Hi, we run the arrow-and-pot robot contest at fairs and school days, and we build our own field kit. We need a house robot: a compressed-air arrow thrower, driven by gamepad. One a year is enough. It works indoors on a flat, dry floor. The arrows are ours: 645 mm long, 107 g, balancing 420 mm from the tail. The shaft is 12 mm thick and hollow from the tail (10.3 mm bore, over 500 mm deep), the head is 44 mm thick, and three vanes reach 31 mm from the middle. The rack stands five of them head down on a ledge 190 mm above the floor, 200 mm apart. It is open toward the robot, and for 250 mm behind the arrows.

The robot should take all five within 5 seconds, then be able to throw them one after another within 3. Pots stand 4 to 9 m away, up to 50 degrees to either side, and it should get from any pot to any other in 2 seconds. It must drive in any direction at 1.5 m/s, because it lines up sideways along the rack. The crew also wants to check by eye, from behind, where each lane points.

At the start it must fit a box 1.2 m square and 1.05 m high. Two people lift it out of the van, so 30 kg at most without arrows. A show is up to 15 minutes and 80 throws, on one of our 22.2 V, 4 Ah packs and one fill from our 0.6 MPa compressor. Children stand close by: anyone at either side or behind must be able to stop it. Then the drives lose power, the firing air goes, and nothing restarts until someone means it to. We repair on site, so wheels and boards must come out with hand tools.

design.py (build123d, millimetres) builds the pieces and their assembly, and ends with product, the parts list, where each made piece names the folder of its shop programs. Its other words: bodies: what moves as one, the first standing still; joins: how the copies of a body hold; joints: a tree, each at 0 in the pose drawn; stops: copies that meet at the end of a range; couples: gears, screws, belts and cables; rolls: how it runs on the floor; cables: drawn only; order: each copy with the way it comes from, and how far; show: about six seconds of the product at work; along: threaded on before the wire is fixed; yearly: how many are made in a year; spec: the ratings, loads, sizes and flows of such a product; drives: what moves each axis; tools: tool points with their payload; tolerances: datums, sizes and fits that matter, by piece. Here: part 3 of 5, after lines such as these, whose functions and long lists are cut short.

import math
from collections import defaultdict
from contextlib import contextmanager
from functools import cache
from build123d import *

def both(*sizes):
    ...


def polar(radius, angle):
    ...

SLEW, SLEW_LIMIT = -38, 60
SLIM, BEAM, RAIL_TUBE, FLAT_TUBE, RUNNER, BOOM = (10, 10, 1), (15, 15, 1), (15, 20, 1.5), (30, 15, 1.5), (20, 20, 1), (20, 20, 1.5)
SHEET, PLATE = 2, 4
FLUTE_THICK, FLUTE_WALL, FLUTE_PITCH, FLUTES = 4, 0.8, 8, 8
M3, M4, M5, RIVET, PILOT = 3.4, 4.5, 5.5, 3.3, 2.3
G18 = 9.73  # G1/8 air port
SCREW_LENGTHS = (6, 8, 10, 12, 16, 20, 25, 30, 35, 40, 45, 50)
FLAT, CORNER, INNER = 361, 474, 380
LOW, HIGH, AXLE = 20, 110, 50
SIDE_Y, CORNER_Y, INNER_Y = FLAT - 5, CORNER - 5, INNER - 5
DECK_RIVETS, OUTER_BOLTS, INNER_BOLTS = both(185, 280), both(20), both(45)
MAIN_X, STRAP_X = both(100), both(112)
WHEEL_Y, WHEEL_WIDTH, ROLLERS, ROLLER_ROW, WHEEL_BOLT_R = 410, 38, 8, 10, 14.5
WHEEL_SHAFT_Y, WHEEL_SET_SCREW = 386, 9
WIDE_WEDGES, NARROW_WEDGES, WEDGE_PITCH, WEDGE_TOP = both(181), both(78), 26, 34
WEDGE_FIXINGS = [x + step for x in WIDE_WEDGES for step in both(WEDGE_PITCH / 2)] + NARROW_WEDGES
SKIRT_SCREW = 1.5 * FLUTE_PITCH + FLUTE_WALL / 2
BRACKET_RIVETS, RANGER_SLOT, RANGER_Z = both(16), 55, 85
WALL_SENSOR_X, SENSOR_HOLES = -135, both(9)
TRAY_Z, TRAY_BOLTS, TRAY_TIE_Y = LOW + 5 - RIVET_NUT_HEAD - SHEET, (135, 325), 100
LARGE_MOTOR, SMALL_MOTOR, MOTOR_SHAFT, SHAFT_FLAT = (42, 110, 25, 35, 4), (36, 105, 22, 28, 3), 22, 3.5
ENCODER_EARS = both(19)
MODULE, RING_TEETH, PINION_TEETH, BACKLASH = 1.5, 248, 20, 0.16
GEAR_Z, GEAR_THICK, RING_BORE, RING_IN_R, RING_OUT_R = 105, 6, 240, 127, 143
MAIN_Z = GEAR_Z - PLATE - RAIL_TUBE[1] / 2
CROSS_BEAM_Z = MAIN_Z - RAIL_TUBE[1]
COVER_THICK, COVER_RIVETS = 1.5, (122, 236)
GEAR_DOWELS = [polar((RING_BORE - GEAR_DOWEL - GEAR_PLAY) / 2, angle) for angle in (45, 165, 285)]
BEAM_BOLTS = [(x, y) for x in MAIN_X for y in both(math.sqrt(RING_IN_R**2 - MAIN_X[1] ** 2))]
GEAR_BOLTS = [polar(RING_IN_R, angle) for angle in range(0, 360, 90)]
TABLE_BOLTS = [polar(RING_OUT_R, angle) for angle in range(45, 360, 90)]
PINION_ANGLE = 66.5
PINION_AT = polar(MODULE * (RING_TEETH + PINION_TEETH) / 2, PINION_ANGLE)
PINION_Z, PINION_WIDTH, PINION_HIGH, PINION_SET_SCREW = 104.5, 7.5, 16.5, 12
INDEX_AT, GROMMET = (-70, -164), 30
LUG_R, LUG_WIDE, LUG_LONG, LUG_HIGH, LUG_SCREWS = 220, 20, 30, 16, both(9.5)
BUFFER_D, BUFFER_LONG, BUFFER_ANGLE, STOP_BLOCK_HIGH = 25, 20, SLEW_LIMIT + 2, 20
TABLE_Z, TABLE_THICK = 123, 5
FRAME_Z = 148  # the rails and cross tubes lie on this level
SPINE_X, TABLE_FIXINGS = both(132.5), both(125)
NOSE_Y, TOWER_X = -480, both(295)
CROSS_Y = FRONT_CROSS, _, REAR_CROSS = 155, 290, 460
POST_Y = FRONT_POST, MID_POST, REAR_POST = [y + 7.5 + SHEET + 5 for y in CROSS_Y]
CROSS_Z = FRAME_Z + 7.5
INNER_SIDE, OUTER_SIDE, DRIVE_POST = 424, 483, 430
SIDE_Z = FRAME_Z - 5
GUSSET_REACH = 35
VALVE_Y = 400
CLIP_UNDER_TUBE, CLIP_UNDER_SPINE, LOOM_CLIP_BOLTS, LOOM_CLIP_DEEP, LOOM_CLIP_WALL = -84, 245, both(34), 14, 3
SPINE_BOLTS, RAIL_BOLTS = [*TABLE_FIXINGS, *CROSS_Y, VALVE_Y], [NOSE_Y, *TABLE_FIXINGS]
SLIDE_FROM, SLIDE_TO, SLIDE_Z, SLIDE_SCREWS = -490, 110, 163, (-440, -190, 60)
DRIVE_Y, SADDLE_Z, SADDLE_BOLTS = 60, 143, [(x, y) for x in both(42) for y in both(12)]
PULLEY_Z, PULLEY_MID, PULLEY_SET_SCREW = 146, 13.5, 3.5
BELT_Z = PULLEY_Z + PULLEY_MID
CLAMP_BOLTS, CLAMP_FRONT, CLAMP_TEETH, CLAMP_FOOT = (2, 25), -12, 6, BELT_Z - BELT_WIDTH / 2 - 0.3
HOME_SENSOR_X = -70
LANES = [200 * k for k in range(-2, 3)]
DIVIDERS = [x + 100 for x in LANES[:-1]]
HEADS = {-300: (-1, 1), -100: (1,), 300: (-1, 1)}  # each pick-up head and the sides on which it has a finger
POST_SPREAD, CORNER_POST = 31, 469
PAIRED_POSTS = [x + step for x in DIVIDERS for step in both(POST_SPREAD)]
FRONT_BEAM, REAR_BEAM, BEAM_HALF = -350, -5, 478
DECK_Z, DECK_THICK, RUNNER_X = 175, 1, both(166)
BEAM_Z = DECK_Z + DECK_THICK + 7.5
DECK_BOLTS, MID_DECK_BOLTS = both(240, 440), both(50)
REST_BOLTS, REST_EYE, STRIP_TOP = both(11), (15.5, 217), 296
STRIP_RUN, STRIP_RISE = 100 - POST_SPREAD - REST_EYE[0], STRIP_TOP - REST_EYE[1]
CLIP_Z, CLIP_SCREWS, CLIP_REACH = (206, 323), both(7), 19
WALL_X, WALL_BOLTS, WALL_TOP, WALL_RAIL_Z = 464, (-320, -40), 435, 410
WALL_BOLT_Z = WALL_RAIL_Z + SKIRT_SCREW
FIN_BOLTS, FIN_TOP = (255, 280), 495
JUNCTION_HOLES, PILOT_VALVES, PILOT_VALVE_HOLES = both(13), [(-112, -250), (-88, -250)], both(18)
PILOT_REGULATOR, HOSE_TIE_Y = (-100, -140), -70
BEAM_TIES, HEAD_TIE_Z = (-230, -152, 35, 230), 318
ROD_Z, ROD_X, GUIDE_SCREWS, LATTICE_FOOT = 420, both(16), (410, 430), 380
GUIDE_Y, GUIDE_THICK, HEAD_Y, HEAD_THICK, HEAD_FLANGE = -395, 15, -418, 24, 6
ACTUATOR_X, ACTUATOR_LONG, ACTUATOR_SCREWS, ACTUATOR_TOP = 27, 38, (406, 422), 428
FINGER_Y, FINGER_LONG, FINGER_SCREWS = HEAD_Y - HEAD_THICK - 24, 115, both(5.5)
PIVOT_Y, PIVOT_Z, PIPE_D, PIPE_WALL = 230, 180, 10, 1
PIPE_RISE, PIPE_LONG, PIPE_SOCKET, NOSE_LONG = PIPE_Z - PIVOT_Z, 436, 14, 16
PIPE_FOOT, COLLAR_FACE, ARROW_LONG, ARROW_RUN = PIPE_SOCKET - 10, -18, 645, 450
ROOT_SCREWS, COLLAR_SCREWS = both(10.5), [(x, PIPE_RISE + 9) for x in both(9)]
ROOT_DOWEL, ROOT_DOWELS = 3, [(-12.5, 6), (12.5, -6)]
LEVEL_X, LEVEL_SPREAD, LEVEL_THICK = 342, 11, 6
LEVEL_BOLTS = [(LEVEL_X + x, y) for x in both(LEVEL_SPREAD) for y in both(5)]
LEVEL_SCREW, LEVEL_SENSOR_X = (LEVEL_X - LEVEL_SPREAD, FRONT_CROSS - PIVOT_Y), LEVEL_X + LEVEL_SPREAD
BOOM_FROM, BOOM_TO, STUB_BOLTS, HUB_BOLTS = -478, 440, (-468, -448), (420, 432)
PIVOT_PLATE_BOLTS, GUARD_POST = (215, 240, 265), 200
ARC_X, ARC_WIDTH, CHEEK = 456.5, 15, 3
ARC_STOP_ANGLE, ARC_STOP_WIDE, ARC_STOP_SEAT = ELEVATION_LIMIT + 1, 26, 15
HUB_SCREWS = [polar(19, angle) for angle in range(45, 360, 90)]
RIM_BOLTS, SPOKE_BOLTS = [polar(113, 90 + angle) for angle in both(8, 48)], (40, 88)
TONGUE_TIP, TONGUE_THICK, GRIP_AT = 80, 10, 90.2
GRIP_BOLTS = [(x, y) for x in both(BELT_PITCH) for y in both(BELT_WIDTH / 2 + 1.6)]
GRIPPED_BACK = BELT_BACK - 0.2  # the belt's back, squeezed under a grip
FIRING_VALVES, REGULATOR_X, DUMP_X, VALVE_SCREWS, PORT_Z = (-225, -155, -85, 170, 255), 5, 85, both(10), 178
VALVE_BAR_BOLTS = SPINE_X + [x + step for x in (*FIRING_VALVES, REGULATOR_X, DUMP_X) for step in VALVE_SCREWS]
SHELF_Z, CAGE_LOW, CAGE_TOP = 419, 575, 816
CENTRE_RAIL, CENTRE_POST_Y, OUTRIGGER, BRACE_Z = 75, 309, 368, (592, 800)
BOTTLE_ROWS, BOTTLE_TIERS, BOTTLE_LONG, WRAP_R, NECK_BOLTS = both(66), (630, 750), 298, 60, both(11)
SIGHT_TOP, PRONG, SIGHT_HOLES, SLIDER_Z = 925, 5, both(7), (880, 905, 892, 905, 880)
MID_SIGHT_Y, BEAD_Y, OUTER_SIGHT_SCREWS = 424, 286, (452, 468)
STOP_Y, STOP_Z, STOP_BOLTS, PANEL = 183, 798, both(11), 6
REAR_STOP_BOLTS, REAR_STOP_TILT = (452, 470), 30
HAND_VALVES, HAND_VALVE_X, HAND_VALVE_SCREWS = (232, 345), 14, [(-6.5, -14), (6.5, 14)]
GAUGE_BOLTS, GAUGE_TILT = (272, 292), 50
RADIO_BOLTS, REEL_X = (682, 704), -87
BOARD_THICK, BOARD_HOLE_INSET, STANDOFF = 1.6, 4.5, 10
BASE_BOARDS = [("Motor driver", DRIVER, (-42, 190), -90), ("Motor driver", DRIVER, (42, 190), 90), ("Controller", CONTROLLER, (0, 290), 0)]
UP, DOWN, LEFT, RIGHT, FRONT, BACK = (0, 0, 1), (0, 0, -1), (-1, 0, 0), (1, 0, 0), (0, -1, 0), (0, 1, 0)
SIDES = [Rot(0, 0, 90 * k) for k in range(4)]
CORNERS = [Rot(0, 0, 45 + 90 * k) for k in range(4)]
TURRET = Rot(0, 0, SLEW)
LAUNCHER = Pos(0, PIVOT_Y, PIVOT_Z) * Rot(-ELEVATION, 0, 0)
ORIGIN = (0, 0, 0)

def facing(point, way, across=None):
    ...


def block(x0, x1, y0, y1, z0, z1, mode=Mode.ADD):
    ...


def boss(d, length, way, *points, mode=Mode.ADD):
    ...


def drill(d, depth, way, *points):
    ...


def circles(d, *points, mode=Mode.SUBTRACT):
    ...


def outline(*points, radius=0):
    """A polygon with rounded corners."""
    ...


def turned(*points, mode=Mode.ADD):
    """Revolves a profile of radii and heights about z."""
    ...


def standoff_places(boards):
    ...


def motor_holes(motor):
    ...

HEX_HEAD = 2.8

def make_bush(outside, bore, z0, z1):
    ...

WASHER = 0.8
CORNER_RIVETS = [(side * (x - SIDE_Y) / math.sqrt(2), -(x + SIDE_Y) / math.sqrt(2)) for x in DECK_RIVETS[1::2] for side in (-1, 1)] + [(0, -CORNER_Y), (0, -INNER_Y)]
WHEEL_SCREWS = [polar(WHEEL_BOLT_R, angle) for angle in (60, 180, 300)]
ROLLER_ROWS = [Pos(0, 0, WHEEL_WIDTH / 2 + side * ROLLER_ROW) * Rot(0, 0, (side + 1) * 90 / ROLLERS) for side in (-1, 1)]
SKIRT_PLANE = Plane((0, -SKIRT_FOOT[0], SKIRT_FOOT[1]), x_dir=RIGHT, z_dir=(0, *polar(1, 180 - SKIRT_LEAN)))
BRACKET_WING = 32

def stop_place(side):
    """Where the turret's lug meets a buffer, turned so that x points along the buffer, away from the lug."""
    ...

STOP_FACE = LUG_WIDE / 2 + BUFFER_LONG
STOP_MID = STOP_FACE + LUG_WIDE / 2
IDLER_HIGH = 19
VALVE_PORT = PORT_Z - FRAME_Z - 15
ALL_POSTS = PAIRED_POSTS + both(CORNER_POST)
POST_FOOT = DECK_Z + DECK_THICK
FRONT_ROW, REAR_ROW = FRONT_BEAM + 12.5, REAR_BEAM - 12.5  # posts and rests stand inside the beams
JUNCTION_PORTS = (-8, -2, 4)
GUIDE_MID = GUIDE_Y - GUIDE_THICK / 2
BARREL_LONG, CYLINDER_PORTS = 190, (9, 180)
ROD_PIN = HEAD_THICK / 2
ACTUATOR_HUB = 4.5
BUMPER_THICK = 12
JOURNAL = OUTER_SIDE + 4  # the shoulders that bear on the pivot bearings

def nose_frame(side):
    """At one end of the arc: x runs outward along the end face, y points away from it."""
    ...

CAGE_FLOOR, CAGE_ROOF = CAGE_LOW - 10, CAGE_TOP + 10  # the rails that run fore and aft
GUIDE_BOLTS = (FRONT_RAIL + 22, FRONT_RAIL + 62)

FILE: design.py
def bottle_side(grow):
    """The line of a bottle's wall from its neck to its foot, moved outward by grow."""
    shoulder = Spline((13 + grow, 12), (32 + grow, 30), (49 + grow, 60), (54 + grow, 92), tangents=((1, 0.9), (0, 1)))
    barrel = Line(shoulder @ 1, (54 + grow, BOTTLE_LONG - 55))
    heel = Spline(barrel @ 1, (45 + grow, BOTTLE_LONG - 17), (26, BOTTLE_LONG + grow), tangents=((0, 1), (-1, 0)))
    Line(heel @ 1, (0, BOTTLE_LONG + grow))


@cache
def make_bottle():
    """A 2 litre drink bottle with a 28 mm neck; z runs from the face of its neck ring toward its foot."""
    with BuildPart() as bottle:
        with BuildSketch(Plane.XZ):
            with BuildLine():
                bottle_side(0)
                bottle_side(-0.5)
                Polyline((13, 12), (13, 2), (16.5, 2), (16.5, 0), (14, 0), (14, -20), (11, -20), (11, 8), (12.5, 12))
                Line((0, BOTTLE_LONG), (0, BOTTLE_LONG - 0.5))
            make_face()
        revolve(axis=Axis.Z)
    return bottle.part


@cache
def make_bottle_wrap():
    grow = WRAP_R - 54
    with BuildPart() as wrap:
        with BuildSketch(Plane.XZ):
            with BuildLine():
                bottle_side(0)
                bottle_side(grow)
                Line((13, 12), (13 + grow, 12))
                Line((0, BOTTLE_LONG), (0, BOTTLE_LONG + grow))
            make_face()
        revolve(axis=Axis.Z)
    return wrap.part


CAP_LONG, CAP_GAP = 28, 2  # the cap seats on the bottle's mouth alone; a foam washer fills the gap to the neck plate


@cache
def make_bottle_cap():
    with BuildPart() as cap:
        turned((14, CAP_GAP), (17.5, CAP_GAP), (17.5, 19), (15, 22), (12, CAP_LONG), (G18 / 2, CAP_LONG), (G18 / 2, 16), (14, 16))
    return cap.part


@cache
def make_neck_washer():  # squeezed by a third
    return make_bush(35, 28, 0, 1.5 * CAP_GAP)


def sight_fork(foot):
    """Two prongs on a tapered root, up to the height of all rear sights."""
    side = [(14, foot), (14, foot + 10), (12, foot + 38), (12, SIGHT_TOP), (4, SIGHT_TOP), (4, foot + 32)]
    extrude(Plane.XZ * outline(*side, *[(-x, z) for x, z in side[::-1]], radius=1), 8, dir=FRONT)
    extrude(Plane.YZ * outline((-8, foot + 16), (-PRONG, foot + 38), (-PRONG, SIGHT_TOP), (-8, SIGHT_TOP)), 14, both=True, mode=Mode.SUBTRACT)


@cache
def make_rear_sight():
    with BuildPart() as sight:
        sight_fork(CAGE_TOP - 5)
        drill(M3, 8, FRONT, *[(x, 0, CAGE_TOP) for x in SIGHT_HOLES])
    return sight.part


SIGHT_SHELF = CAGE_ROOF + 9


@cache
def make_outer_rear_sight():
    with BuildPart() as sight:
        sight_fork(SIGHT_SHELF)
        drill(PILOT, 12, UP, *[(x, -4, SIGHT_SHELF) for x in SIGHT_HOLES])
    return sight.part


@cache
def make_sight_slider():
    with BuildPart() as slider:
        block(-20, 16, -PRONG - 3.5, 3.5, -4, 4)
        chamfer(slider.edges().filter_by(Axis.Z), 1.5)
        block(-12.2, 12, -PRONG - 0.2, 0.2, -4, 4, Mode.SUBTRACT)
        drill(PILOT, 8, RIGHT, (-20, -PRONG / 2, 0))
    return slider.part


def sight_bracket(side):
    reach = LANES[-1] - OUTRIGGER
    with BuildPart() as bracket:
        with BuildSketch(Plane.XY.offset(CAGE_ROOF + 5)):
            add(outline(*[(side * x, y) for x, y in ((-9, 444), (6, 444), (reach + 16, 466), (reach + 16, 480), (-9, 480))], radius=2))
            circles(M3, *[(0, y) for y in OUTER_SIGHT_SCREWS], *[(side * reach + x, REAR_POST) for x in SIGHT_HOLES])
        extrude(amount=SIGHT_SHELF - CAGE_ROOF - 5)
        block(side * 5.2, side * 9, 448, 476, CAGE_ROOF - 5, CAGE_ROOF + 5)
    return bracket.part


@cache
def make_left_sight_bracket():
    return sight_bracket(-1)


@cache
def make_right_sight_bracket():
    return sight_bracket(1)


BEAD_TOP = 860


@cache
def make_front_sight():
    with BuildPart() as sight:
        extrude(Plane.YZ * outline((-10, -7), (-5, -7), (-5, 5), (9, 5), (9, 10), (-10, 10)), 12, both=True)
        extrude(Plane.XZ.offset(10) * outline((-5, 5), (5, 5), (3.5, BEAD_TOP - CAGE_TOP), (-3.5, BEAD_TOP - CAGE_TOP), radius=3), 8, dir=BACK)
        drill(M3, 5, BACK, *[(x, -10, 0) for x in SIGHT_HOLES])
    return sight.part


@cache
def make_outer_front_sight():
    reach, top = LANES[-1] - OUTRIGGER, BEAD_TOP - CAGE_ROOF
    with BuildPart() as sight:
        extrude(Plane.XZ * outline((-9, 5), (5.2, 5), (5.2, -6), (9, -6), (9, 4), (reach + 4, 4), (reach + 4, 10), (-9, 10)), 12, both=True)
        extrude(Plane.XZ.offset(12) * outline((reach - 4, 4), (reach + 4, 4), (reach + 3.5, top), (reach - 3.5, top), radius=3), 10, dir=BACK)
        drill(M3, 5, UP, *[(0, y, 5) for y in SIGHT_HOLES])
    return sight.part


@cache
def make_stop_plate():
    top = CAGE_ROOF - STOP_Z
    with BuildPart() as plate:
        with BuildSketch() as shape:
            Circle(20)
            add(outline((-20, 0), (20, 0), (20, top + 7), (-20, top + 7)))
            fillet(shape.vertices().group_by(Axis.Y)[-1], 6)
            circles(22.3, (0, 0))  # 22 mm panel hole
            circles(M3, *[(x, top) for x in STOP_BOLTS])
        extrude(amount=PANEL)
    return plate.part


@cache
def make_stop_head():
    """Bezel and threaded barrel; the panel's front lies on z = 0."""
    with BuildPart() as head:
        turned((5.05, -14), (11, -14), (11, 0), (15, 0), (15, 7), (13, 9), (5.05, 9))
    return head.part


@cache
def make_stop_knob():
    with BuildPart() as knob:
        with BuildSketch(Plane.XZ):
            with BuildLine():
                Polyline((0, 23), (0, -8), (5, -8), (5, 13), (19, 13), (19, 19))
                TangentArc((0, 23), (19, 19), tangent=(1, 0))
            make_face()
        revolve(axis=Axis.Z)
    return knob.part


@cache
def make_stop_contacts():
    with BuildPart() as contacts:
        turned((0, -PANEL - 38), (12, -PANEL - 38), (12, -PANEL - 20), (14.5, -PANEL - 20), (14.5, -PANEL), (11, -PANEL), (11, -16), (0, -16))
    return contacts.part


REAR_STOP = Plane((0, 478, 853), x_dir=RIGHT, z_dir=(0, *polar(1, 90 - REAR_STOP_TILT)))
REAR_STOP_SCREWS = [(x, y) for x in both(CENTRE_RAIL - 10) for y in both(14)]


@cache
def make_rear_stop_bracket():
    slope = [REAR_STOP.from_local_coords((0, y)) for y in (-26, 26)]
    with BuildPart() as bracket:
        extrude(Plane.YZ * outline((444, CAGE_ROOF - 5), (slope[1].Y, CAGE_ROOF - 5), (slope[1].Y, slope[1].Z), (slope[0].Y, slope[0].Z), (444, slope[0].Z)), 5, both=True)
        drill(M3, 10, RIGHT, *[(-5, y, CAGE_ROOF) for y in REAR_STOP_BOLTS])
        drill(PILOT, 12, -REAR_STOP.z_dir, *[REAR_STOP.from_local_coords((0, y)) for _, y in REAR_STOP_SCREWS[:2]])
    return bracket.part


@cache
def make_rear_stop_plate():
    with BuildPart() as plate:
        with BuildSketch():
            RectangleRounded(2 * CENTRE_RAIL - 6, 52, 3)
            circles(22.3, (0, 0))  # 22 mm panel hole
            circles(M3, *REAR_STOP_SCREWS)
        extrude(amount=PANEL)
    return plate.part


@cache
def make_valve_strap():
    with BuildPart() as strap:
        with BuildSketch():
            add(outline((-CENTRE_RAIL - 6, -6), (-4, -6), (2, -21), (26, -21), (32, -6), (CENTRE_RAIL + 6, -6), (CENTRE_RAIL + 6, 6), (32, 6), (26, 21), (2, 21), (-4, 6), (-CENTRE_RAIL - 6, 6), radius=2))
            circles(M3, *[(x, 0) for x in both(CENTRE_RAIL)], *[(HAND_VALVE_X + x, y) for x, y in HAND_VALVE_SCREWS])
            circles(15, (HAND_VALVE_X, 0))
        extrude(amount=SHEET)
    return strap.part


@cache
def make_hand_valve():
    """One port points down through the strap. It is the shut-off valve's inlet; the fill valve's inlet is its rear end."""
    with BuildPart() as valve:
        block(-10, 10, -19, 19, 0, 20)
        boss(16, 54, BACK, (0, -27, 11))
        boss(14, 14, DOWN, ORIGIN)
        drill(8, 54, BACK, (0, -27, 11))
        drill(8, 25, UP, (0, 0, -14))
        drill(3, 8, UP, *HAND_VALVE_SCREWS)
    return valve.part


@cache
def make_valve_knob():
    with BuildPart() as knob:
        boss(18, 5, UP, (0, 0, 20))
        block(-5, 5, -11, 11, 25, 38)
        chamfer(knob.edges().group_by(Axis.Z)[-1], 1.5)
    return knob.part


@cache
def make_relief_valve():
    with BuildPart() as valve:
        turned((0, -9), (4, -9), (4, 0), (7, 0), (7, 14), (5, 16), (0, 16))
    return valve.part


@cache
def make_fill_coupler():  # an elbow, open both ways, whose nipple takes the compressor's quick coupling
    with BuildPart() as coupler:
        boss(8, 6, DOWN, ORIGIN)
        boss(14, 20, UP, ORIGIN)
        boss(11, 14, RIGHT, (0, 0, 12))
        boss(7, 28, RIGHT, (0, 0, 12))
        drill(5, 21, UP, (0, 0, -6))
        drill(4, 28, LEFT, (28, 0, 12))
    return coupler.part


GAUGE = Plane((-38, 330, 850), x_dir=RIGHT, z_dir=(0, *polar(1, 180 - GAUGE_TILT)))


@cache
def make_gauge_bracket():
    corners = [GAUGE.from_local_coords((0, y, z)) for y, z in ((-20, 0), (20, 0), (20, -4), (-14, -4))]
    roof = CAGE_ROOF + 5
    with BuildPart() as bracket:
        block(-CENTRE_RAIL - 5, -CENTRE_RAIL + 5, GAUGE_BOLTS[0] - 6, corners[3].Y - 2, roof, roof + 4)
        extrude(Plane.YZ.offset(-CENTRE_RAIL - 5) * outline(*[(p.Y, p.Z) for p in corners], (corners[3].Y, roof), (corners[0].Y, roof), radius=1.5), 62, dir=RIGHT)
        drill(M3, 4, UP, *[(-CENTRE_RAIL, y, roof) for y in GAUGE_BOLTS])
        drill(M3, 4, -GAUGE.z_dir, *[GAUGE.from_local_coords((x, 8)) for x in both(14)])
        drill(9, 4, -GAUGE.z_dir, GAUGE.origin)
    return bracket.part


@cache
def make_pressure_gauge():
    with BuildPart() as gauge:
        block(-20, 20, -20, 20, 0, 34)
        block(-22, 22, -22, 22, 34, 42)
        chamfer(gauge.edges().group_by(Axis.Z)[-1], 2)
        block(-16, 16, -6, 15, 41, 42, Mode.SUBTRACT)
        boss(8, 12, DOWN, ORIGIN)
        drill(4, 8, UP, (0, 0, -12))
        drill(3, 8, UP, *[(x, 8) for x in both(14)])
    return gauge.part


@cache
def make_gauge_display():
    with BuildPart() as display:
        block(-16, 16, -6, 15, 41, 42)
    return display.part


RADIO_Z = sum(RADIO_BOLTS) / 2


@cache
def make_radio_plate():
    with BuildPart() as plate:
        with BuildSketch(Plane.XZ):
            add(outline((-48, -19), (10, -19), (10, 19), (-48, 19), radius=2))
            circles(M3, *[(0, z - RADIO_Z) for z in RADIO_BOLTS], (-40, 0), (-14, 0))
        extrude(amount=PLATE)
    return plate.part


@cache
def make_radio():
    with BuildPart() as radio:
        block(-45, -9, 0, 9, -14, 14)
        drill(3, 7.5, BACK, (-40, 0, 0), (-14, 0, 0))
    return radio.part


@cache
def make_reel():
    """A spring reel; its cord holds up the carriage's hose and lead."""
    with BuildPart() as reel:
        turned((0, 0), (15, 0), (17, 2), (17, 7), (15, 9), (3, 9), (3, 8), (0, 8))
        block(-5, 5, 12, 36, 0, 3)
        drill(M3, 3, UP, (0, 31))
    return reel.part


@cache
def make_hose_guide():
    with BuildPart() as guide:
        first, last = GUIDE_BOLTS
        with BuildSketch(Plane.YZ):
            add(outline((first - 12, CAGE_FLOOR - 14), (last + 12, CAGE_FLOOR - 14), (last + 12, CAGE_FLOOR + 12), (first + 6, CAGE_FLOOR + 20), (first - 12, CAGE_FLOOR + 12), radius=3))
            circles(M3, *[(y, CAGE_FLOOR) for y in GUIDE_BOLTS])
            with Locations(((first + last) / 2, CAGE_FLOOR + 11)):
                SlotOverall(20, 8, mode=Mode.SUBTRACT)
        extrude(amount=8)
    return guide.part


# ---------------------------------------------------------------- Fitting
# Each copy is listed once, in the order in which it is fitted: its place, the body that carries it and the way it comes from.
# M3 bolts through bare tube are drawn to 0.35 N m over the running torque of their lock nuts: 600 N, half of what dents a wall of 1 mm.
# Set screws, the cylinders' rod ends and screws in tapped metal get medium thread lock, and air fittings get sealant.
PLACES, BODIES, JOINS, ORDER = defaultdict(list), defaultdict(list), [], []
NOW = {"place": Location(), "body": "base", "steps": ORDER}


def spot(place, point):
    return [round(v, 4) for v in (place * Pos(Vector(point))).position]


def heading(place, way):
    return [round(v, 6) for v in ((place * Pos(Vector(way))).position - place.position).normalized()]


@contextmanager
def within(place=Location(), body=None):
    before = {key: NOW[key] for key in ("place", "body")}
    NOW.update(place=NOW["place"] * place, body=body or NOW["body"])
    yield
    NOW.update(before)


def step(names, way, travel):
    """way is a direction, or a list of moves from the piece's place outward."""
    if isinstance(way, list):
        NOW["steps"].append({"put": names, "path": [[v * Vector(move).length for v in heading(NOW["place"], move)] for move in way]})
    else:
        NOW["steps"].append({"put": names, "from": heading(NOW["place"], way), "travel": travel})


@contextmanager
def aside(name, way=UP, travel=60):
    """What is fitted inside is built on the bench, and then goes in as one."""
    outer, NOW["steps"] = NOW["steps"], []
    yield
    ORDER.append({"group": name, "steps": NOW["steps"]})
    NOW["steps"] = outer
    step([f"@{name}"], way, travel)


def listed(name, place, body=None):
    PLACES[name].append(NOW["place"] * place)
    BODIES[body or NOW["body"]].append(copy := f"{name}-{len(PLACES[name])}")
    return copy


def last(name):
    return f"{name}-{len(PLACES[name])}"


def put(name, *places, way=UP, travel=30, body=None):
    step(copies := [listed(name, place, body) for place in places], way, travel)
    return copies


def put_unit(fixed, moving, body, place, way, travel=30):
    """The fixed and the moving part of a bought unit."""
    step([listed(fixed, place), listed(moving, place, body)], way, travel)


def put_wound(name, place):  # a belt, film, tie or edge strip that is laid round its seat by hand
    NOW["steps"].append({"put": [listed(name, place)], "in_place": "wound"})


def join(a, b, how):
    JOINS.append([last(a), last(b), how])


def screw(d, length, way, *points, sunk=0):
    """Screws whose heads bear at the points, on a face that looks along way; it may lie sunk in a tube."""
    kind = "Screw" if length < 12 * d else "Cap screw"
    put(f"{kind} M{d}x{length}", *[facing(point, way) for point in points], way=way, travel=length + sunk + 1)


def bolt(d, grip, way, *points, reach=()):
    """Screws with lock nuts through a pack of that thickness; reach lists the moves that lead a nut out of a tight place."""
    length = min(size for size in SCREW_LENGTHS if size >= grip + d + 1)
    screw(d, length, way, *points)
    back, run = -Vector(way), length - grip + 0.5
    put(f"Lock nut M{d}", *[facing(Vector(point) + back * grip, back) for point in points], way=[back * run, *reach] if reach else back, travel=run)


def tapping(length, way, *points):
    put(f"Tapping screw {length}", *[facing(point, way) for point in points], way=way, travel=length + 4)


def rivet(way, *points, grip=3):
    put("Rivet" if grip == 3 else "Long rivet", *[facing(point, way) for point in points], way=way, travel=grip + 5)


def set_screw(height):
    """Bears on the flat of a shaft along z."""
    put("Set screw", facing((SHAFT_FLAT + 5, 0, height), RIGHT), way=RIGHT, travel=8)


def sleeve(name, z, *points):
    put(f"{name} sleeve", *[Pos(*at, z) for at in points], travel=20)


def tie(host, place, kind="Cable tie"):
    put_wound(kind, place)
    join(kind, host, "tie")

def dowels(name, host, way, *points):
    """Driven in against way, until their ends lie at the points."""
    for copy in put(name, *[facing(point, -Vector(way)) for point in points], way=way, travel=30):
        JOINS.append([copy, last(host), "press"])


def plug_in(name, host, point, way, across=None):
    put(name, facing(point, way, across), way=way, travel=12)
    join(name, host, "press")  # gripped by the collet of a push-in port


def fit_motor(name, motor, body, plate, length):
    """From behind a plate that starts at z = 0."""
    put_unit(f"{name} motor", f"{name} motor shaft", body, Location(), DOWN)
    screw(motor[4], length, UP, *[(*at, plate) for at in motor_holes(motor)])


def fit_bearing(size, plate, body):
    """Its flange lies on the plate's face at z = 0."""
    put_unit(f"Bearing {size} outer ring", f"Bearing {size} inner ring", body, Location(), UP, 8)
    join(f"Bearing {size} outer ring", plate, "press")


def fit_encoder(shaft, body):
    put_unit("Encoder", "Encoder sleeve", body, Location(), UP, 12)
    join("Encoder sleeve", shaft, "press")  # a split collet
    screw(3, 6, UP, *[(x, 0, 2) for x in ENCODER_EARS])


def fit_boards(boards, sheet, z):
    for copy in put("Standoff", *[Pos(*at, z) for at in standoff_places(boards)], way=DOWN, travel=12):
        JOINS.append([copy, last(sheet), "press"])
    for name, _, at, turn in boards:
        put(name, Pos(*at, z + STANDOFF) * Rot(0, 0, turn))
    screw(3, 6, UP, *[(*at, z + STANDOFF + BOARD_THICK) for at in standoff_places(boards)])


def fit_sensor(name, under, looks_through=False):
    """On a pad at z = 0, bolted through what lies under it; turned over, it looks through the pad."""
    put("Sensor pad", Location(), travel=10)
    put(name, Pos(0, 0, CHEEK + 8) * Rot(180, 0, 0) if looks_through else Pos(0, 0, CHEEK), travel=10)
    bolt(3, 8 + CHEEK + under, UP, *[(x, 0, CHEEK + 8) for x in SENSOR_HOLES])


def radial(y, z=AXLE):
    return facing((0, -y, z), FRONT, RIGHT)


def fit_wheel_module(wheel):
    with aside(f"{wheel} module", UP, 120):
        put("Motor plate", radial(INNER, 0))
        with within(radial(INNER)):
            fit_motor("Wheel", LARGE_MOTOR, wheel, PLATE, 12)
        with within(radial(WHEEL_SHAFT_Y), wheel):
            with aside(f"{wheel} on its shaft", UP, 25):
                put("Wheel shaft", Location())
                flange = Pos(0, 0, WHEEL_Y - WHEEL_SHAFT_Y)
                step([listed("Omni wheel", flange), *[listed("Omni rollers", flange * row) for row in ROLLER_ROWS]], UP, 70)
                screw(4, 12, DOWN, *[(*at, WHEEL_Y - WHEEL_SHAFT_Y - 4) for at in WHEEL_SCREWS])
            set_screw(WHEEL_SET_SCREW)
        with aside(f"{wheel} bearing plate", FRONT, 20):
            put("Bearing plate", radial(CORNER - 10 - PLATE, 0))
            with within(facing((0, PLATE + 10 - CORNER, AXLE), BACK)):
                fit_bearing("F688", "Bearing plate", wheel)
        join("Bearing F688 inner ring", "Wheel shaft", "press")
        with within(radial(CORNER - 10)):
            fit_encoder("Wheel shaft", wheel)


def fit_base_level(rail, z, deck_first):
    face, way = (z - 5 - SHEET, DOWN) if deck_first else (z + 5 + SHEET, UP)
    decks = [corner * Pos(0, 0, face if deck_first else z + 5) for corner in CORNERS]
    if deck_first:
        put("Corner deck", *decks)
    put("Corner tube", *[corner * Pos(0, -CORNER_Y, z) for corner in CORNERS])
    put("Inner tube", *[corner * Pos(0, -INNER_Y, z) for corner in CORNERS])
    put(rail, *[side * Pos(0, -SIDE_Y, z) for side in SIDES])
    if not deck_first:
        put("Corner deck", *decks)
    fixings = [spot(corner, (*at, face)) for corner in CORNERS for at in CORNER_RIVETS]
    if deck_first:
        rivet(way, *fixings)
    else:  # with an upper deck and its two tubes off, the wheel module lifts out
        bolt(3, 10 + SHEET, way, *fixings)


MAIN_ENDS = [(x, y) for x in MAIN_X for y in both(SIDE_Y)]
CROSS_ENDS = [at[::-1] for at in MAIN_ENDS]


def fit_slew_ring():
    """The bearing and its gear, on a grid of four beams."""
    crossings, top = [(x, y) for x in MAIN_X for y in MAIN_X], MAIN_Z + 10
    put("Cross beam", *[Pos(0, y, CROSS_BEAM_Z) for y in MAIN_X])
    sleeve("Rail", CROSS_BEAM_Z + 10, *crossings)
    put("Main beam", *[Pos(x, 0, MAIN_Z) for x in MAIN_X])
    sleeve("Rail", top, *crossings)
    bolt(4, 40, UP, *[(*at, top) for at in crossings])
    put("Drip cover", Pos(0, 0, MAIN_Z - 10 - COVER_THICK), way=DOWN)
    rivet(DOWN, *[(x, y, MAIN_Z - 10 - COVER_THICK) for x in MAIN_X for y in COVER_RIVETS])
    for side in (-1, 1):
        with aside(f"slew stop {side}"):
            put("Gear seat", Pos(0, 0, top + PLATE / 2) * Rot(0, 90 - 90 * side, 0) * Pos(0, 0, -PLATE / 2))
            with within(Pos(0, 0, GEAR_Z) * stop_place(side)):
                put("Stop block", Pos(STOP_MID, 0, 0))
                screw(5, 16, DOWN, *[(STOP_MID, y, -PLATE) for y in LUG_SCREWS])
                put("Slew buffer", facing((STOP_FACE, 0, BUFFER_D / 2), LEFT), way=LEFT)
    with aside("gear and bearing"):
        put("Slew gear", Pos(0, 0, GEAR_Z))
        dowels("Gear dowel", "Slew gear", DOWN, *[(*at, GEAR_Z) for at in GEAR_DOWELS])
        seat = Pos(0, 0, GEAR_Z + GEAR_THICK)
        step([listed("Slew bearing inner ring", seat), listed("Slew bearing outer ring", seat * TURRET, "turret")], UP, 30)
        screw(5, 16, DOWN, *[(*at, GEAR_Z) for at in GEAR_BOLTS])
    screw(5, 20, DOWN, *[(*at, top - RAIL_TUBE[2]) for at in BEAM_BOLTS], sunk=20)


def fit_base():
    with aside("lower frame"):
        fit_base_level("Lower base rail", LOW, True)
        for side in SIDES:
            with within(side):
                put("Wide wedge", *[Pos(x, -SIDE_Y, 0) for x in WIDE_WEDGES], way=FRONT)
                put("Narrow wedge", *[Pos(x, -SIDE_Y, 0) for x in NARROW_WEDGES], way=FRONT)
                rivet(UP, *[(x, -SIDE_Y, WEDGE_TOP) for x in WEDGE_FIXINGS], grip=10)
        put("Base tie", *[Pos(x, 0, LOW + 10) for x in MAIN_X])
        put("Rivet nut", *[Pos(x, y, LOW + 5) for x in MAIN_X for y in TRAY_BOLTS], way=DOWN)
        put("Main post", *[Pos(*at, LOW + 15) for at in MAIN_ENDS])  # the turret's weight stands on these eight posts
        put("Cross post", *[Pos(*at, LOW + 5) for at in CROSS_ENDS])
        screw(3, 30, DOWN, *[(*at, LOW - 5) for at in MAIN_ENDS])
        screw(3, 20, DOWN, *[(*at, LOW - 5) for at in CROSS_ENDS])
    for k, corner in enumerate(CORNERS):
        with within(corner):
            fit_wheel_module(f"wheel {k + 1}")
    with aside("slew ring", UP, 80):
        fit_slew_ring()
    screw(3, 30, UP, *[(*at, CROSS_BEAM_Z + 10) for at in CROSS_ENDS])
    put("Beam packer", *[Pos(*at, MAIN_Z + 10) for at in MAIN_ENDS])
    with aside("upper frame"):
        fit_base_level("Upper base rail", HIGH, False)
    for k, corner in enumerate(CORNERS):
        with within(corner):
            for x in INNER_BOLTS:
                for z in (LOW, HIGH):
                    bolt(3, 10 + PLATE, BACK, (x, 10 - INNER, z), reach=[(0, 0, 80 - z), (3 * x, 0, 0)])
            outer = [(x, -CORNER, z) for x in OUTER_BOLTS for z in (LOW, HIGH)]
            if k == 3:  # the feeler post takes the place of one nut
                x, y, z = outer.pop(1)
                put("Screw M3x20", facing((x, y + 10 + PLATE, z), BACK), way=[(0, 28, 0), (0, 0, 40)])
                put("Feeler post", facing((x, y, z), FRONT), way=FRONT)
            bolt(3, 10 + PLATE, FRONT, *outer)
    put("Large washer", *[Pos(*at, HIGH + 5) for at in MAIN_ENDS], travel=5)
    screw(3, 45, UP, *[(*at, HIGH + 5 + WASHER) for at in MAIN_ENDS])
    with aside("base tray", DOWN):
        put("Base tray", Pos(0, 0, TRAY_Z))
        fit_boards(BASE_BOARDS, "Base tray", TRAY_Z)
        tie("Base tray", facing((0, TRAY_TIE_Y, TRAY_Z), FRONT, RIGHT))
    screw(3, 8, DOWN, *[(x, y, TRAY_Z) for x in MAIN_X for y in TRAY_BOLTS])
    for k, side in enumerate(SIDES):
        with within(side):
            put("Base strap", *[facing((x, -FLAT, (LOW + HIGH) / 2), FRONT, RIGHT) for x in STRAP_X], way=FRONT)
            rivet(FRONT, *[(x, -FLAT - SHEET, z) for x in STRAP_X for z in (LOW, HIGH)])
            if k in (0, 3):  # one distance sensor looks ahead, one to the left
                with within(Pos(0, 10 - FLAT, 0)):
                    with aside(f"distance sensor {k}", BACK):
                        put("Sensor bracket", Location())
                        put("Distance sensor", Pos(BRACKET_WING, RANGER_SLOT, RANGER_Z), way=LEFT)
                        screw(4, 10, RIGHT, *[(BRACKET_WING + SHEET, RANGER_SLOT, RANGER_Z + z) for z in both(12)])
                    rivet(BACK, *[(x, SHEET, z) for x in BRACKET_RIVETS for z in (LOW, HIGH)])
    with within(facing((WALL_SENSOR_X, -SIDE_Y, HIGH - 5), DOWN, RIGHT)):
        fit_sensor("Wall sensor", 10)
    for side in SIDES:
        with within(side * Location(SKIRT_PLANE)):
            put("Skirt", Location())
            tapping(9.5, UP, *[(x, SKIRT_SCREW, FLUTE_WALL) for x in WEDGE_FIXINGS])


def fit_loom_clip(place, tube_high):
    with within(place):
        put("Loom clip", Location(), way=DOWN)
        bolt(3, tube_high + LOOM_CLIP_WALL, UP, *[(x, 0, tube_high) for x in LOOM_CLIP_BOLTS])


def fit_turntable():
    top = TABLE_Z + TABLE_THICK
    mesh = PINION_ANGLE + 180 + ((PINION_ANGLE + SLEW) * RING_TEETH / 360 + 0.5) * 360 / PINION_TEETH
    with aside("turntable", UP, 150):
        put("Turntable", Pos(0, 0, TABLE_Z))
        put_wound("Grommet", Pos(0, 0, TABLE_Z))
        put("Stop lug", Pos(0, -LUG_R, TABLE_Z - LUG_HIGH), way=DOWN)
        screw(5, 16, UP, *[(0, y - LUG_R, top) for y in LUG_SCREWS])
        with within(Pos(*INDEX_AT, top)):
            fit_sensor("Photo sensor", TABLE_THICK, looks_through=True)
        put("Slew motor", facing((*PINION_AT, top), DOWN, RIGHT))
        NOW["steps"][-1]["put"].append(listed("Slew motor shaft", Pos(*PINION_AT, top) * Rot(0, 0, mesh) * Rot(180, 0, 0), "slew pinion"))
        screw(3, 12, DOWN, *[(PINION_AT[0] + x, PINION_AT[1] + y, TABLE_Z) for x, y in motor_holes(SMALL_MOTOR)])
        with within(Pos(*PINION_AT, PINION_Z) * Rot(0, 0, mesh), "slew pinion"):
            put("Slew pinion", Location(), way=DOWN)
            set_screw(PINION_SET_SCREW)
        with within(Pos(0, DRIVE_Y, SADDLE_Z)):
            with aside("carriage drive", UP, 120):
                put("Motor saddle", Location())
                fit_motor("Carriage", SMALL_MOTOR, "carriage pulley", SHEET, 8)
                with within(Pos(0, 0, PULLEY_Z - SADDLE_Z), "carriage pulley"):
                    put("Pulley", Location())
                    set_screw(PULLEY_SET_SCREW)
        bolt(3, SHEET + TABLE_THICK, UP, *[(x, DRIVE_Y + y, top + SHEET) for x, y in SADDLE_BOLTS])
        put("Spine", *[Pos(x, 0, top + 10) for x in SPINE_X])
        sleeve("Rail", FRAME_Z, *[(x, y) for x in SPINE_X for y in SPINE_BOLTS])
        for side, name in ((-1, "Left rail tube"), (1, "Right rail tube")):
            with aside(f"rail {side}"):
                put(name, Pos(side * SPINE_X[1], 0, FRAME_Z + 10))
                with within(Pos(side * (SPINE_X[1] + 7.5), 0, SLIDE_Z) * Rot(0, 90 - 90 * side, 0)):
                    put_unit("Slide rail", "Slide member", "carriage", Location(), RIGHT)
                    screw(3, 6, LEFT, *[(-RAIL_TUBE[2], y, 0) for y in SLIDE_SCREWS], sunk=15)
        sleeve("Rail", FRAME_Z + 20, *[(x, y) for x in SPINE_X for y in RAIL_BOLTS])
        bolt(4, 40 + TABLE_THICK, UP, *[(x, y, FRAME_Z + 20) for x in SPINE_X for y in TABLE_FIXINGS])
        with aside("nose", DOWN):
            put("Nose tube", Pos(0, NOSE_Y, FRAME_Z - 7.5))
            sleeve("Nose", FRAME_Z, *[(x, NOSE_Y) for x in SPINE_X])
            sleeve("Idler post", FRAME_Z, (0, NOSE_Y))
            step([listed("Idler sleeve", Pos(0, NOSE_Y, FRAME_Z)), listed("Idler pulley", Pos(0, NOSE_Y, BELT_Z - 6.5), "carriage idler")], UP, 30)
            bolt(5, IDLER_HIGH + 15, UP, (0, NOSE_Y, FRAME_Z + IDLER_HIGH))
            with within(Pos(HOME_SENSOR_X, NOSE_Y, FRAME_Z)):
                fit_sensor("Photo sensor", 15)
        bolt(4, 35, UP, *[(x, NOSE_Y, FRAME_Z + 20) for x in SPINE_X])
        put_wound("Carriage belt", Pos(0, (NOSE_Y + DRIVE_Y) / 2, BELT_Z))
        with aside("front cross tube"):
            put("Front cross tube", Pos(0, FRONT_CROSS, CROSS_Z))
            fit_loom_clip(Pos(CLIP_UNDER_TUBE, FRONT_CROSS, FRAME_Z), BEAM[1])
        for name, y in zip(("Mid cross tube", "Rear cross tube"), CROSS_Y[1:]):
            put(name, Pos(0, y, CROSS_Z))
        sleeve("Beam", FRAME_Z + 15, *[(x, y) for x in SPINE_X for y in CROSS_Y])
        fit_valve_bar()
        bolt(4, 35, UP, *[(x, y, FRAME_Z + 15) for x in SPINE_X for y in CROSS_Y])
        for x in SPINE_X:
            bolt(4, 35, DOWN, (x, VALVE_Y, FRAME_Z - 20), reach=[(0, -60, 0), (0, 0, 140)])
        put("Outer side tube", *[Pos(x, 0, SIDE_Z) for x in both(OUTER_SIDE)], way=DOWN)
        put("Inner side tube", Pos(INNER_SIDE, 0, SIDE_Z), way=DOWN)
        bolt(3, 25, UP, *[(x, y, FRAME_Z + 15) for x in (-OUTER_SIDE, INNER_SIDE, OUTER_SIDE) for y in CROSS_Y])
        put("Arc stop", Pos(ARC_X, CROSS_Y[1], FRAME_Z + BEAM[1]))
        bolt(3, ARC_STOP_SEAT + BEAM[1], UP, (ARC_X, CROSS_Y[1], FRAME_Z + BEAM[1] + ARC_STOP_SEAT))
        put("Vane guide", *[Pos(x, FRONT_CROSS, CROSS_Z) for x in LANES])
        bolt(3, 20, FRONT, *[(x + offset, FRONT_CROSS - 12.5, CROSS_Z) for x in LANES for offset in REST_BOLTS])
        fit_loom_clip(Pos(SPINE_X[0], CLIP_UNDER_SPINE, top) * Rot(0, 0, 90), RAIL_TUBE[1])
        with within(Pos(LEVEL_SENSOR_X, FRONT_CROSS, FRAME_Z + 15)):
            fit_sensor("Photo sensor", 15)
    screw(5, 12, UP, *[(*at, top) for at in TABLE_BOLTS])


def fit_valve_bar():
    with aside("valve bar"):
        put("Valve bar", Pos(0, VALVE_Y, CROSS_Z))
        sleeve("Beam", FRAME_Z + 15, *[(x, VALVE_Y) for x in VALVE_BAR_BOLTS])
        for x in sorted((*FIRING_VALVES, REGULATOR_X, DUMP_X)):
            with within(Pos(x, VALVE_Y, FRAME_Z + 15)):
                if x == REGULATOR_X:
                    put("Pressure regulator", Location())
                    put("Hose tee", facing((0, -24, VALVE_PORT), FRONT, RIGHT), way=FRONT, travel=10)
                    plug_in("Carriage reducer", "Hose tee", (-18, -40, VALVE_PORT), LEFT)
                else:
                    step([listed(name, Location()) for name in (["Dump valve"] if x == DUMP_X else ["Firing valve", "Valve coil"])], UP, 30)
                    put("Hose elbow", facing((0, -24, VALVE_PORT), FRONT, LEFT if x == DUMP_X else UP), way=FRONT, travel=10)
                ends = {FIRING_VALVES[0]: RIGHT, FIRING_VALVES[-1]: LEFT, DUMP_X: UP}
                put("Hose elbow" if x in ends else "Hose tee", facing((0, 24, VALVE_PORT), BACK, ends.get(x, RIGHT)), way=BACK, travel=10)
                screw(4, 20, DOWN, *[(offset, 0, -15) for offset in VALVE_SCREWS])


def fit_lane_row(beam, inward):
    """The rests and the funnels of strips along one beam, once its posts stand."""
    row, way = beam + 12.5 * inward, (0, inward, 0)
    outward = (0, -inward, 0)
    put("Notch rest", *[Pos(x, row, 0) for x in LANES])
    bolt(3, 25, outward, *[(x, beam - 7.5 * inward, BEAM_Z) for x in ALL_POSTS + [x + offset for x in LANES for offset in REST_BOLTS]])
    eyes = [(x + side * REST_EYE[0], side) for x in LANES for side in (-1, 1)]
    put("Guide strip", *[facing((x, row + 6 * inward, REST_EYE[1]), way, (side * STRIP_RUN, 0, STRIP_RISE)) for x, side in eyes], way=way, travel=10)
    bolt(3, 10 + SHEET, outward, *[(x, row - 5 * inward, REST_EYE[1]) for x, _ in eyes])
    rivet(way, *[(x + side * STRIP_RUN, row + 7 * inward, STRIP_TOP) for x, side in eyes])


def fit_head(k, fingers):
    head, outside = f"head {k}", POST_SPREAD + 5
    put("Rear guide", Pos(0, FRONT_ROW, ROD_Z) * Rot(90, 0, 0))
    for side in (-1, 1):
        put("Lattice plate", Pos(side * (outside + CHEEK / 2), 0, 0), way=(side, 0, 0))
    put("Front guide", Pos(0, GUIDE_MID, ROD_Z) * Rot(90, 0, 0))
    for side in (-1, 1):
        face, way = side * (outside + CHEEK), (side, 0, 0)
        screw(3, 20, way, (face, FRONT_ROW, GUIDE_SCREWS[1]))
        screw(3, 12, way, *[(face, GUIDE_MID, z) for z in GUIDE_SCREWS])
        bolt(3, 10 + CHEEK, way, (face, FRONT_ROW, LATTICE_FOOT))
    put_unit("Cylinder barrel", "Cylinder rod", head, facing((0, GUIDE_Y, ROD_Z), BACK, LEFT), BACK, 100)
    for z, way in zip(CYLINDER_PORTS, (BACK, FRONT)):
        put("Flow control", facing((0, GUIDE_Y + z, ROD_Z - 5.5), DOWN, way), way=DOWN, travel=70)
    with within(body=head), aside(head, FRONT, 240):
        put("Head block", Pos(0, HEAD_Y, ROD_Z))
        put("Threaded insert", facing((0, HEAD_Y, ROD_Z), BACK), way=BACK, travel=10)
        join("Threaded insert", "Head block", "press")  # melted in
        put("Guide rod", *[facing((x, HEAD_Y - HEAD_THICK, ROD_Z), BACK, LEFT) for x in ROD_X], way=BACK)
        bolt(3, 27, DOWN, *[(x, HEAD_Y - ROD_PIN, ROD_Z - 8) for x in ROD_X])
        for side in fingers:
            finger = f"finger {len(PLACES['Finger']) + 1}"
            with within(Pos(side * ACTUATOR_X, FINGER_Y, ACTUATOR_TOP)):
                put_unit("Rotary actuator", "Actuator shaft", finger, Location(), FRONT)
                with within(Pos(0, 0, ACTUATOR_HUB) * Rot(0, 0, 90 - 90 * side), finger):
                    put("Finger", Location())
                    screw(3, 6, UP, *[(x, 0, CHEEK) for x in FINGER_SCREWS])
        screws = [(side * ACTUATOR_X, z) for side in fingers for z in ACTUATOR_SCREWS]
        screw(3, 30, BACK, *[(x, HEAD_Y, z) for x, z in screws[1::2]])
        screw(3, 12, BACK, *[(x, HEAD_Y - HEAD_THICK + HEAD_FLANGE, z) for x, z in screws[::2]])
        front = HEAD_Y - HEAD_THICK - ACTUATOR_LONG
        put("Head tie", Pos(0, front, 0), way=FRONT)
        put("Blue bumper" if len(fingers) == 2 else "Orange bumper", *[Pos(side * ACTUATOR_X, front - SHEET, 0) for side in fingers], way=FRONT)
        screw(3, 20, FRONT, *[(x, front - SHEET - BUMPER_THICK, z) for x, z in screws])


def fit_side_wall(side):
    clips = [Pos(side * CORNER_POST, row, z) * turn for row, turn in ((FRONT_ROW, Rot(0, 90 - 90 * side, 0)), (REAR_ROW, Rot(180, 90 - 90 * side, 0))) for z in CLIP_Z]
    inward = (-side, 0, 0)
    for clip in clips:
        with within(clip):
            put("Wall clip", Location(), way=[(-20, 0, 0), (0, 100, 0)])
    for pair, way in ((clips[:2], FRONT), (clips[2:], BACK)):
        tapping(22, way, *[spot(clip, (0, -11, z)) for clip in pair for z in CLIP_SCREWS])
    with aside(f"side wall {side}", UP, 160):
        put("Side wall", Pos(side * (WALL_X + SHEET / 2) - SHEET / 2, 0, 0))
        put("Right wall rail" if side > 0 else "Left wall rail", facing((side * (WALL_X - FLUTE_THICK / 2) - FLUTE_THICK / 2, 0, WALL_RAIL_Z), RIGHT, BACK), way=inward)
        bolt(3, FLUTE_WALL + SHEET, inward, *[(side * (WALL_X - FLUTE_WALL), y, WALL_BOLT_Z) for y in WALL_BOLTS])
    for clip in clips:
        put("Tapping screw 13", facing(spot(clip, (-9, CLIP_REACH, 0)), inward), way=inward, travel=40)


def fit_carriage():
    beam_top = BEAM_Z + 7.5
    for side, name in ((-1, "Left runner"), (1, "Right runner")):
        outward = (side, 0, 0)
        with aside(f"runner {side}", outward):
            put(name, Pos(side * RUNNER_X[1], 0, DECK_Z - 10))
            put("Runner plug", Pos(side * RUNNER_X[1], NOSE_Y, DECK_Z - 10), way=FRONT)
            join("Runner plug", name, "press")
            sleeve("Runner", DECK_Z, *[(side * RUNNER_X[1], y) for y in (FRONT_BEAM, REAR_BEAM)])
        screw(3, 6, outward, *[(side * (RUNNER_X[1] - 10 + RUNNER[2]), y, SLIDE_Z) for y in SLIDE_SCREWS], sunk=20)
    put("Belt clamp", Location())
    with aside("carriage", UP, 100):
        put("Deck", Pos(0, 0, DECK_Z))
        put("Front beam", Pos(0, FRONT_BEAM, BEAM_Z))
        put("Rear beam", Pos(0, REAR_BEAM, BEAM_Z))
        put("Apron", *[Pos(0, FRONT_BEAM, DECK_Z - DECK_THICK / 2) * Rot(0, turn, 0) for turn in (180, 0)], way=DOWN)
        bolt(3, 15 + 2 * DECK_THICK, UP, *[(x, FRONT_BEAM, beam_top) for x in DECK_BOLTS])
        bolt(3, 15 + DECK_THICK, UP, *[(x, FRONT_BEAM, beam_top) for x in MID_DECK_BOLTS], *[(x, REAR_BEAM, beam_top) for x in [*DECK_BOLTS, MID_DECK_BOLTS[0]]])
        for x in BEAM_TIES:
            tie("Front beam", facing((x, FRONT_BEAM, DECK_Z - DECK_THICK * (abs(x) > RUNNER_X[1])), RIGHT, BACK), "Beam tie")
        for x, fingers in HEADS.items():
            put("Hose junction", Pos(x, FRONT_BEAM, beam_top))
            bolt(3, 19 + DECK_THICK * (1 + (abs(x) > RUNNER_X[1])), UP, *[(x + offset, FRONT_BEAM, beam_top + 4) for offset in JUNCTION_HOLES])
            if len(fingers) == 2:
                plug_in("Finger fork", "Hose junction", (x + 0.7 * JUNCTION_PORTS[0], FRONT_BEAM + JUNCTION_PORTS[0], beam_top + 22), UP, RIGHT)
        for y in JUNCTION_PORTS:
            plug_in("Port plug", "Hose junction", (max(HEADS) + 9, FRONT_BEAM + y, beam_top + 9), RIGHT)
        for name, at in zip(("Pick-up valve", "Finger valve"), PILOT_VALVES):
            put(name, Pos(*at, POST_FOOT))
        bolt(3, 18 + DECK_THICK, UP, *[(x, y + offset, POST_FOOT + 18) for x, y in PILOT_VALVES for offset in PILOT_VALVE_HOLES])
        plug_in("Port plug", "Finger valve", (PILOT_VALVES[1][0], PILOT_VALVES[1][1] + 9, POST_FOOT + 28), UP)
        put("Pick-up regulator", Pos(*PILOT_REGULATOR, POST_FOOT))
        bolt(3, 4 + DECK_THICK, UP, *[(PILOT_REGULATOR[0], PILOT_REGULATOR[1] + offset, POST_FOOT + 4) for offset in PILOT_VALVE_HOLES])
        plug_in("Valve fork", "Pick-up regulator", (PILOT_REGULATOR[0], PILOT_REGULATOR[1] - 14, POST_FOOT + 16), FRONT, RIGHT)
        tie("Deck", facing((PILOT_REGULATOR[0], HOSE_TIE_Y, DECK_Z), FRONT, RIGHT))
        put("Corner post", *[Pos(x, y, 0) for x in both(CORNER_POST) for y in (FRONT_ROW, REAR_ROW)])
        for k, x in enumerate(DIVIDERS):
            put("Head post" if x in HEADS else "Lane post", *[Pos(x + offset, FRONT_ROW, 0) for offset in both(POST_SPREAD)])
            if x in HEADS:
                tie("Head post", facing((x + POST_SPREAD + 5, FRONT_ROW, HEAD_TIE_Z), UP, BACK), "Post tie")
            with within(Pos(x, REAR_ROW, 0)), aside(f"fin {k + 1}"):
                put("Lane fin", Location())
                for side in (-1, 1):
                    put("Fin post", Pos(side * POST_SPREAD, 0, 0), way=(side, 0, 0))
                    bolt(3, 10 + DECK_THICK, (side, 0, 0), *[(side * (POST_SPREAD + 5), 0, z) for z in FIN_BOLTS])
        fit_lane_row(FRONT_BEAM, 1)
        fit_lane_row(REAR_BEAM, -1)
        for k, (x, fingers) in enumerate(HEADS.items()):
            with within(Pos(x, 0, 0)):
                fit_head(k + 1, fingers)
        for side in (-1, 1):
            fit_side_wall(side)
    for x in RUNNER_X:
        for y in (FRONT_BEAM, REAR_BEAM):
            sleeve("Beam", beam_top, (x, y))
            bolt(4, 35 + DECK_THICK, UP, (x, y, beam_top), reach=[(x * 2.5, 0, 0)])
    with aside("belt keeper", [(0, 0, -12), (0, -300, 0), (600, 0, 0)]):
        put("Belt keeper", Pos(0, 0, CLAMP_FOOT - SHEET))
        for copy in put("Clinch nut", *[facing((x, REAR_BEAM, CLAMP_FOOT - SHEET), DOWN) for x in CLAMP_BOLTS], way=DOWN):
            JOINS.append([copy, last("Belt keeper"), "press"])
    screw(3, 45, UP, *[(x, REAR_BEAM, beam_top) for x in CLAMP_BOLTS])


def sideways(x, y=0, z=0):
    return facing((x, y, z), RIGHT, BACK)


def fit_arc():
    for turn in (0, 180):
        put("Arc rim", Rot(0, turn, 0))
    put("Arc spoke", Location())
    put("Arc hub", Pos(0, 0, BOOM_TO - ARC_X))
    for side in (-1, 1):
        put("Arc cheek", Pos(0, 0, side * (ARC_WIDTH + CHEEK) / 2), way=(0, 0, side), travel=50)
    bolt(3, ARC_WIDTH + 2 * CHEEK, UP, *[(*at, ARC_WIDTH / 2 + CHEEK) for at in [*HUB_SCREWS, *RIM_BOLTS, *[(0, r) for r in SPOKE_BOLTS]]])
    for side, name in ((1, "Front belt end"), (-1, "Rear belt end")):
        put_wound(name, Location())
        with within(nose_frame(side)):
            put("Belt grip", facing((GRIP_AT, -TONGUE_THICK, 0), FRONT, RIGHT))
            put("Belt grip", facing((GRIP_AT, GRIPPED_BACK, 0), BACK, RIGHT), way=BACK)
            for x, z in GRIP_BOLTS:
                bolt(3, GRIPPED_BACK + TONGUE_THICK + 2 * SHEET, BACK, (GRIP_AT + x, GRIPPED_BACK + SHEET, z), reach=[(0, 0, 6 * z)])


def fit_pivot_plate(side):
    outward = (side, 0, 0)
    with aside(f"pivot plate {side}", outward, 20):
        put("Pivot plate", sideways(side * (JOURNAL + 1 + PLATE / 2), PIVOT_Y, PIVOT_Z))
        with within(facing((side * (JOURNAL + 1), PIVOT_Y, PIVOT_Z), (-side, 0, 0))):
            fit_bearing("F6800", "Pivot plate", "launcher")
    bolt(3, 10 + PLATE, outward, *[(side * (JOURNAL + 1 + PLATE), y, SIDE_Z) for y in PIVOT_PLATE_BOLTS])


def fit_launcher():
    fit_pivot_plate(-1)
    with aside("launcher", [(7, 0, 0), (0, 0, 150)]), within(LAUNCHER, "launcher"):
        put("Boom", Location())
        put("Pivot stub", facing((BOOM_FROM, 0, 0), LEFT, BACK), way=LEFT, travel=45)
        with aside("arc", RIGHT, 35), within(sideways(ARC_X)):
            fit_arc()
        bolt(4, 20, FRONT, *[(x, -10, 0) for x in STUB_BOLTS + HUB_BOLTS])
        for k, x in enumerate(LANES):
            with within(Pos(x, 0, 0)):
                with aside(f"pipe {k + 1}"):
                    put("Root block", Location())
                    put("Launch pipe", facing((0, PIPE_FOOT, PIPE_RISE), FRONT), way=FRONT)
                    join("Launch pipe", "Root block", "glue")  # epoxy, cured in a jig that holds the pipe square
                    put("Pipe nose", facing((0, PIPE_FOOT - PIPE_LONG, PIPE_RISE), FRONT), way=FRONT)
                    join("Pipe nose", "Launch pipe", "glue")
                    put("Tail collar", facing((0, -10, PIPE_RISE), FRONT, RIGHT), way=FRONT, travel=ARROW_RUN)
                    screw(3, 12, FRONT, *[(offset, COLLAR_FACE + 2, z) for offset, z in COLLAR_SCREWS])
                    put("Hose elbow", facing((0, 14, PIPE_RISE), BACK, UP), way=BACK, travel=10)
                screw(3, 10, DOWN, *[(offset, 0, 10 - BOOM[2]) for offset in ROOT_SCREWS], sunk=20)
                dowels("Root dowel", "Root block", DOWN, *[(*at, -10) for at in ROOT_DOWELS])  # reamed together, with the five noses in a gauge
        with aside("level arm"):
            put("Level arm", Pos(0, 0, 10))
            put("Level screw", facing((*LEVEL_SCREW, FRAME_Z + 15 + HEX_HEAD - PIVOT_Z), DOWN), way=DOWN, travel=40)
            put("Level nut", Pos(*LEVEL_SCREW, 10 + LEVEL_THICK))
        bolt(3, 20 + LEVEL_THICK, UP, *[(*at, 10 + LEVEL_THICK) for at in LEVEL_BOLTS])
    join("Bearing F6800 inner ring", "Pivot stub", "press")
    fit_pivot_plate(1)
    join("Bearing F6800 inner ring", "Arc hub", "press")
    with within(facing((JOURNAL + 1 + PLATE, PIVOT_Y, PIVOT_Z), RIGHT, FRONT)):
        fit_encoder("Arc hub", "launcher")


def fit_post(name, x, y):
    side = 1 if x > 0 else -1
    with aside(f"post at {x}, {y}", UP, 60):
        put(name, Pos(x, y, 0))
        put("Post gusset", facing((x, y - 5 - SHEET / 2, CROSS_Z), (0, side, 0), (-side, 0, 0)), way=FRONT)
        rivet(FRONT, (x, y - 5 - SHEET, CROSS_Z + GUSSET_REACH))
    bolt(3, 25 + SHEET, BACK, (x, y + 5, CROSS_Z))
    bolt(3, 15 + SHEET, BACK, (x - side * GUSSET_REACH, y - 5, CROSS_Z))
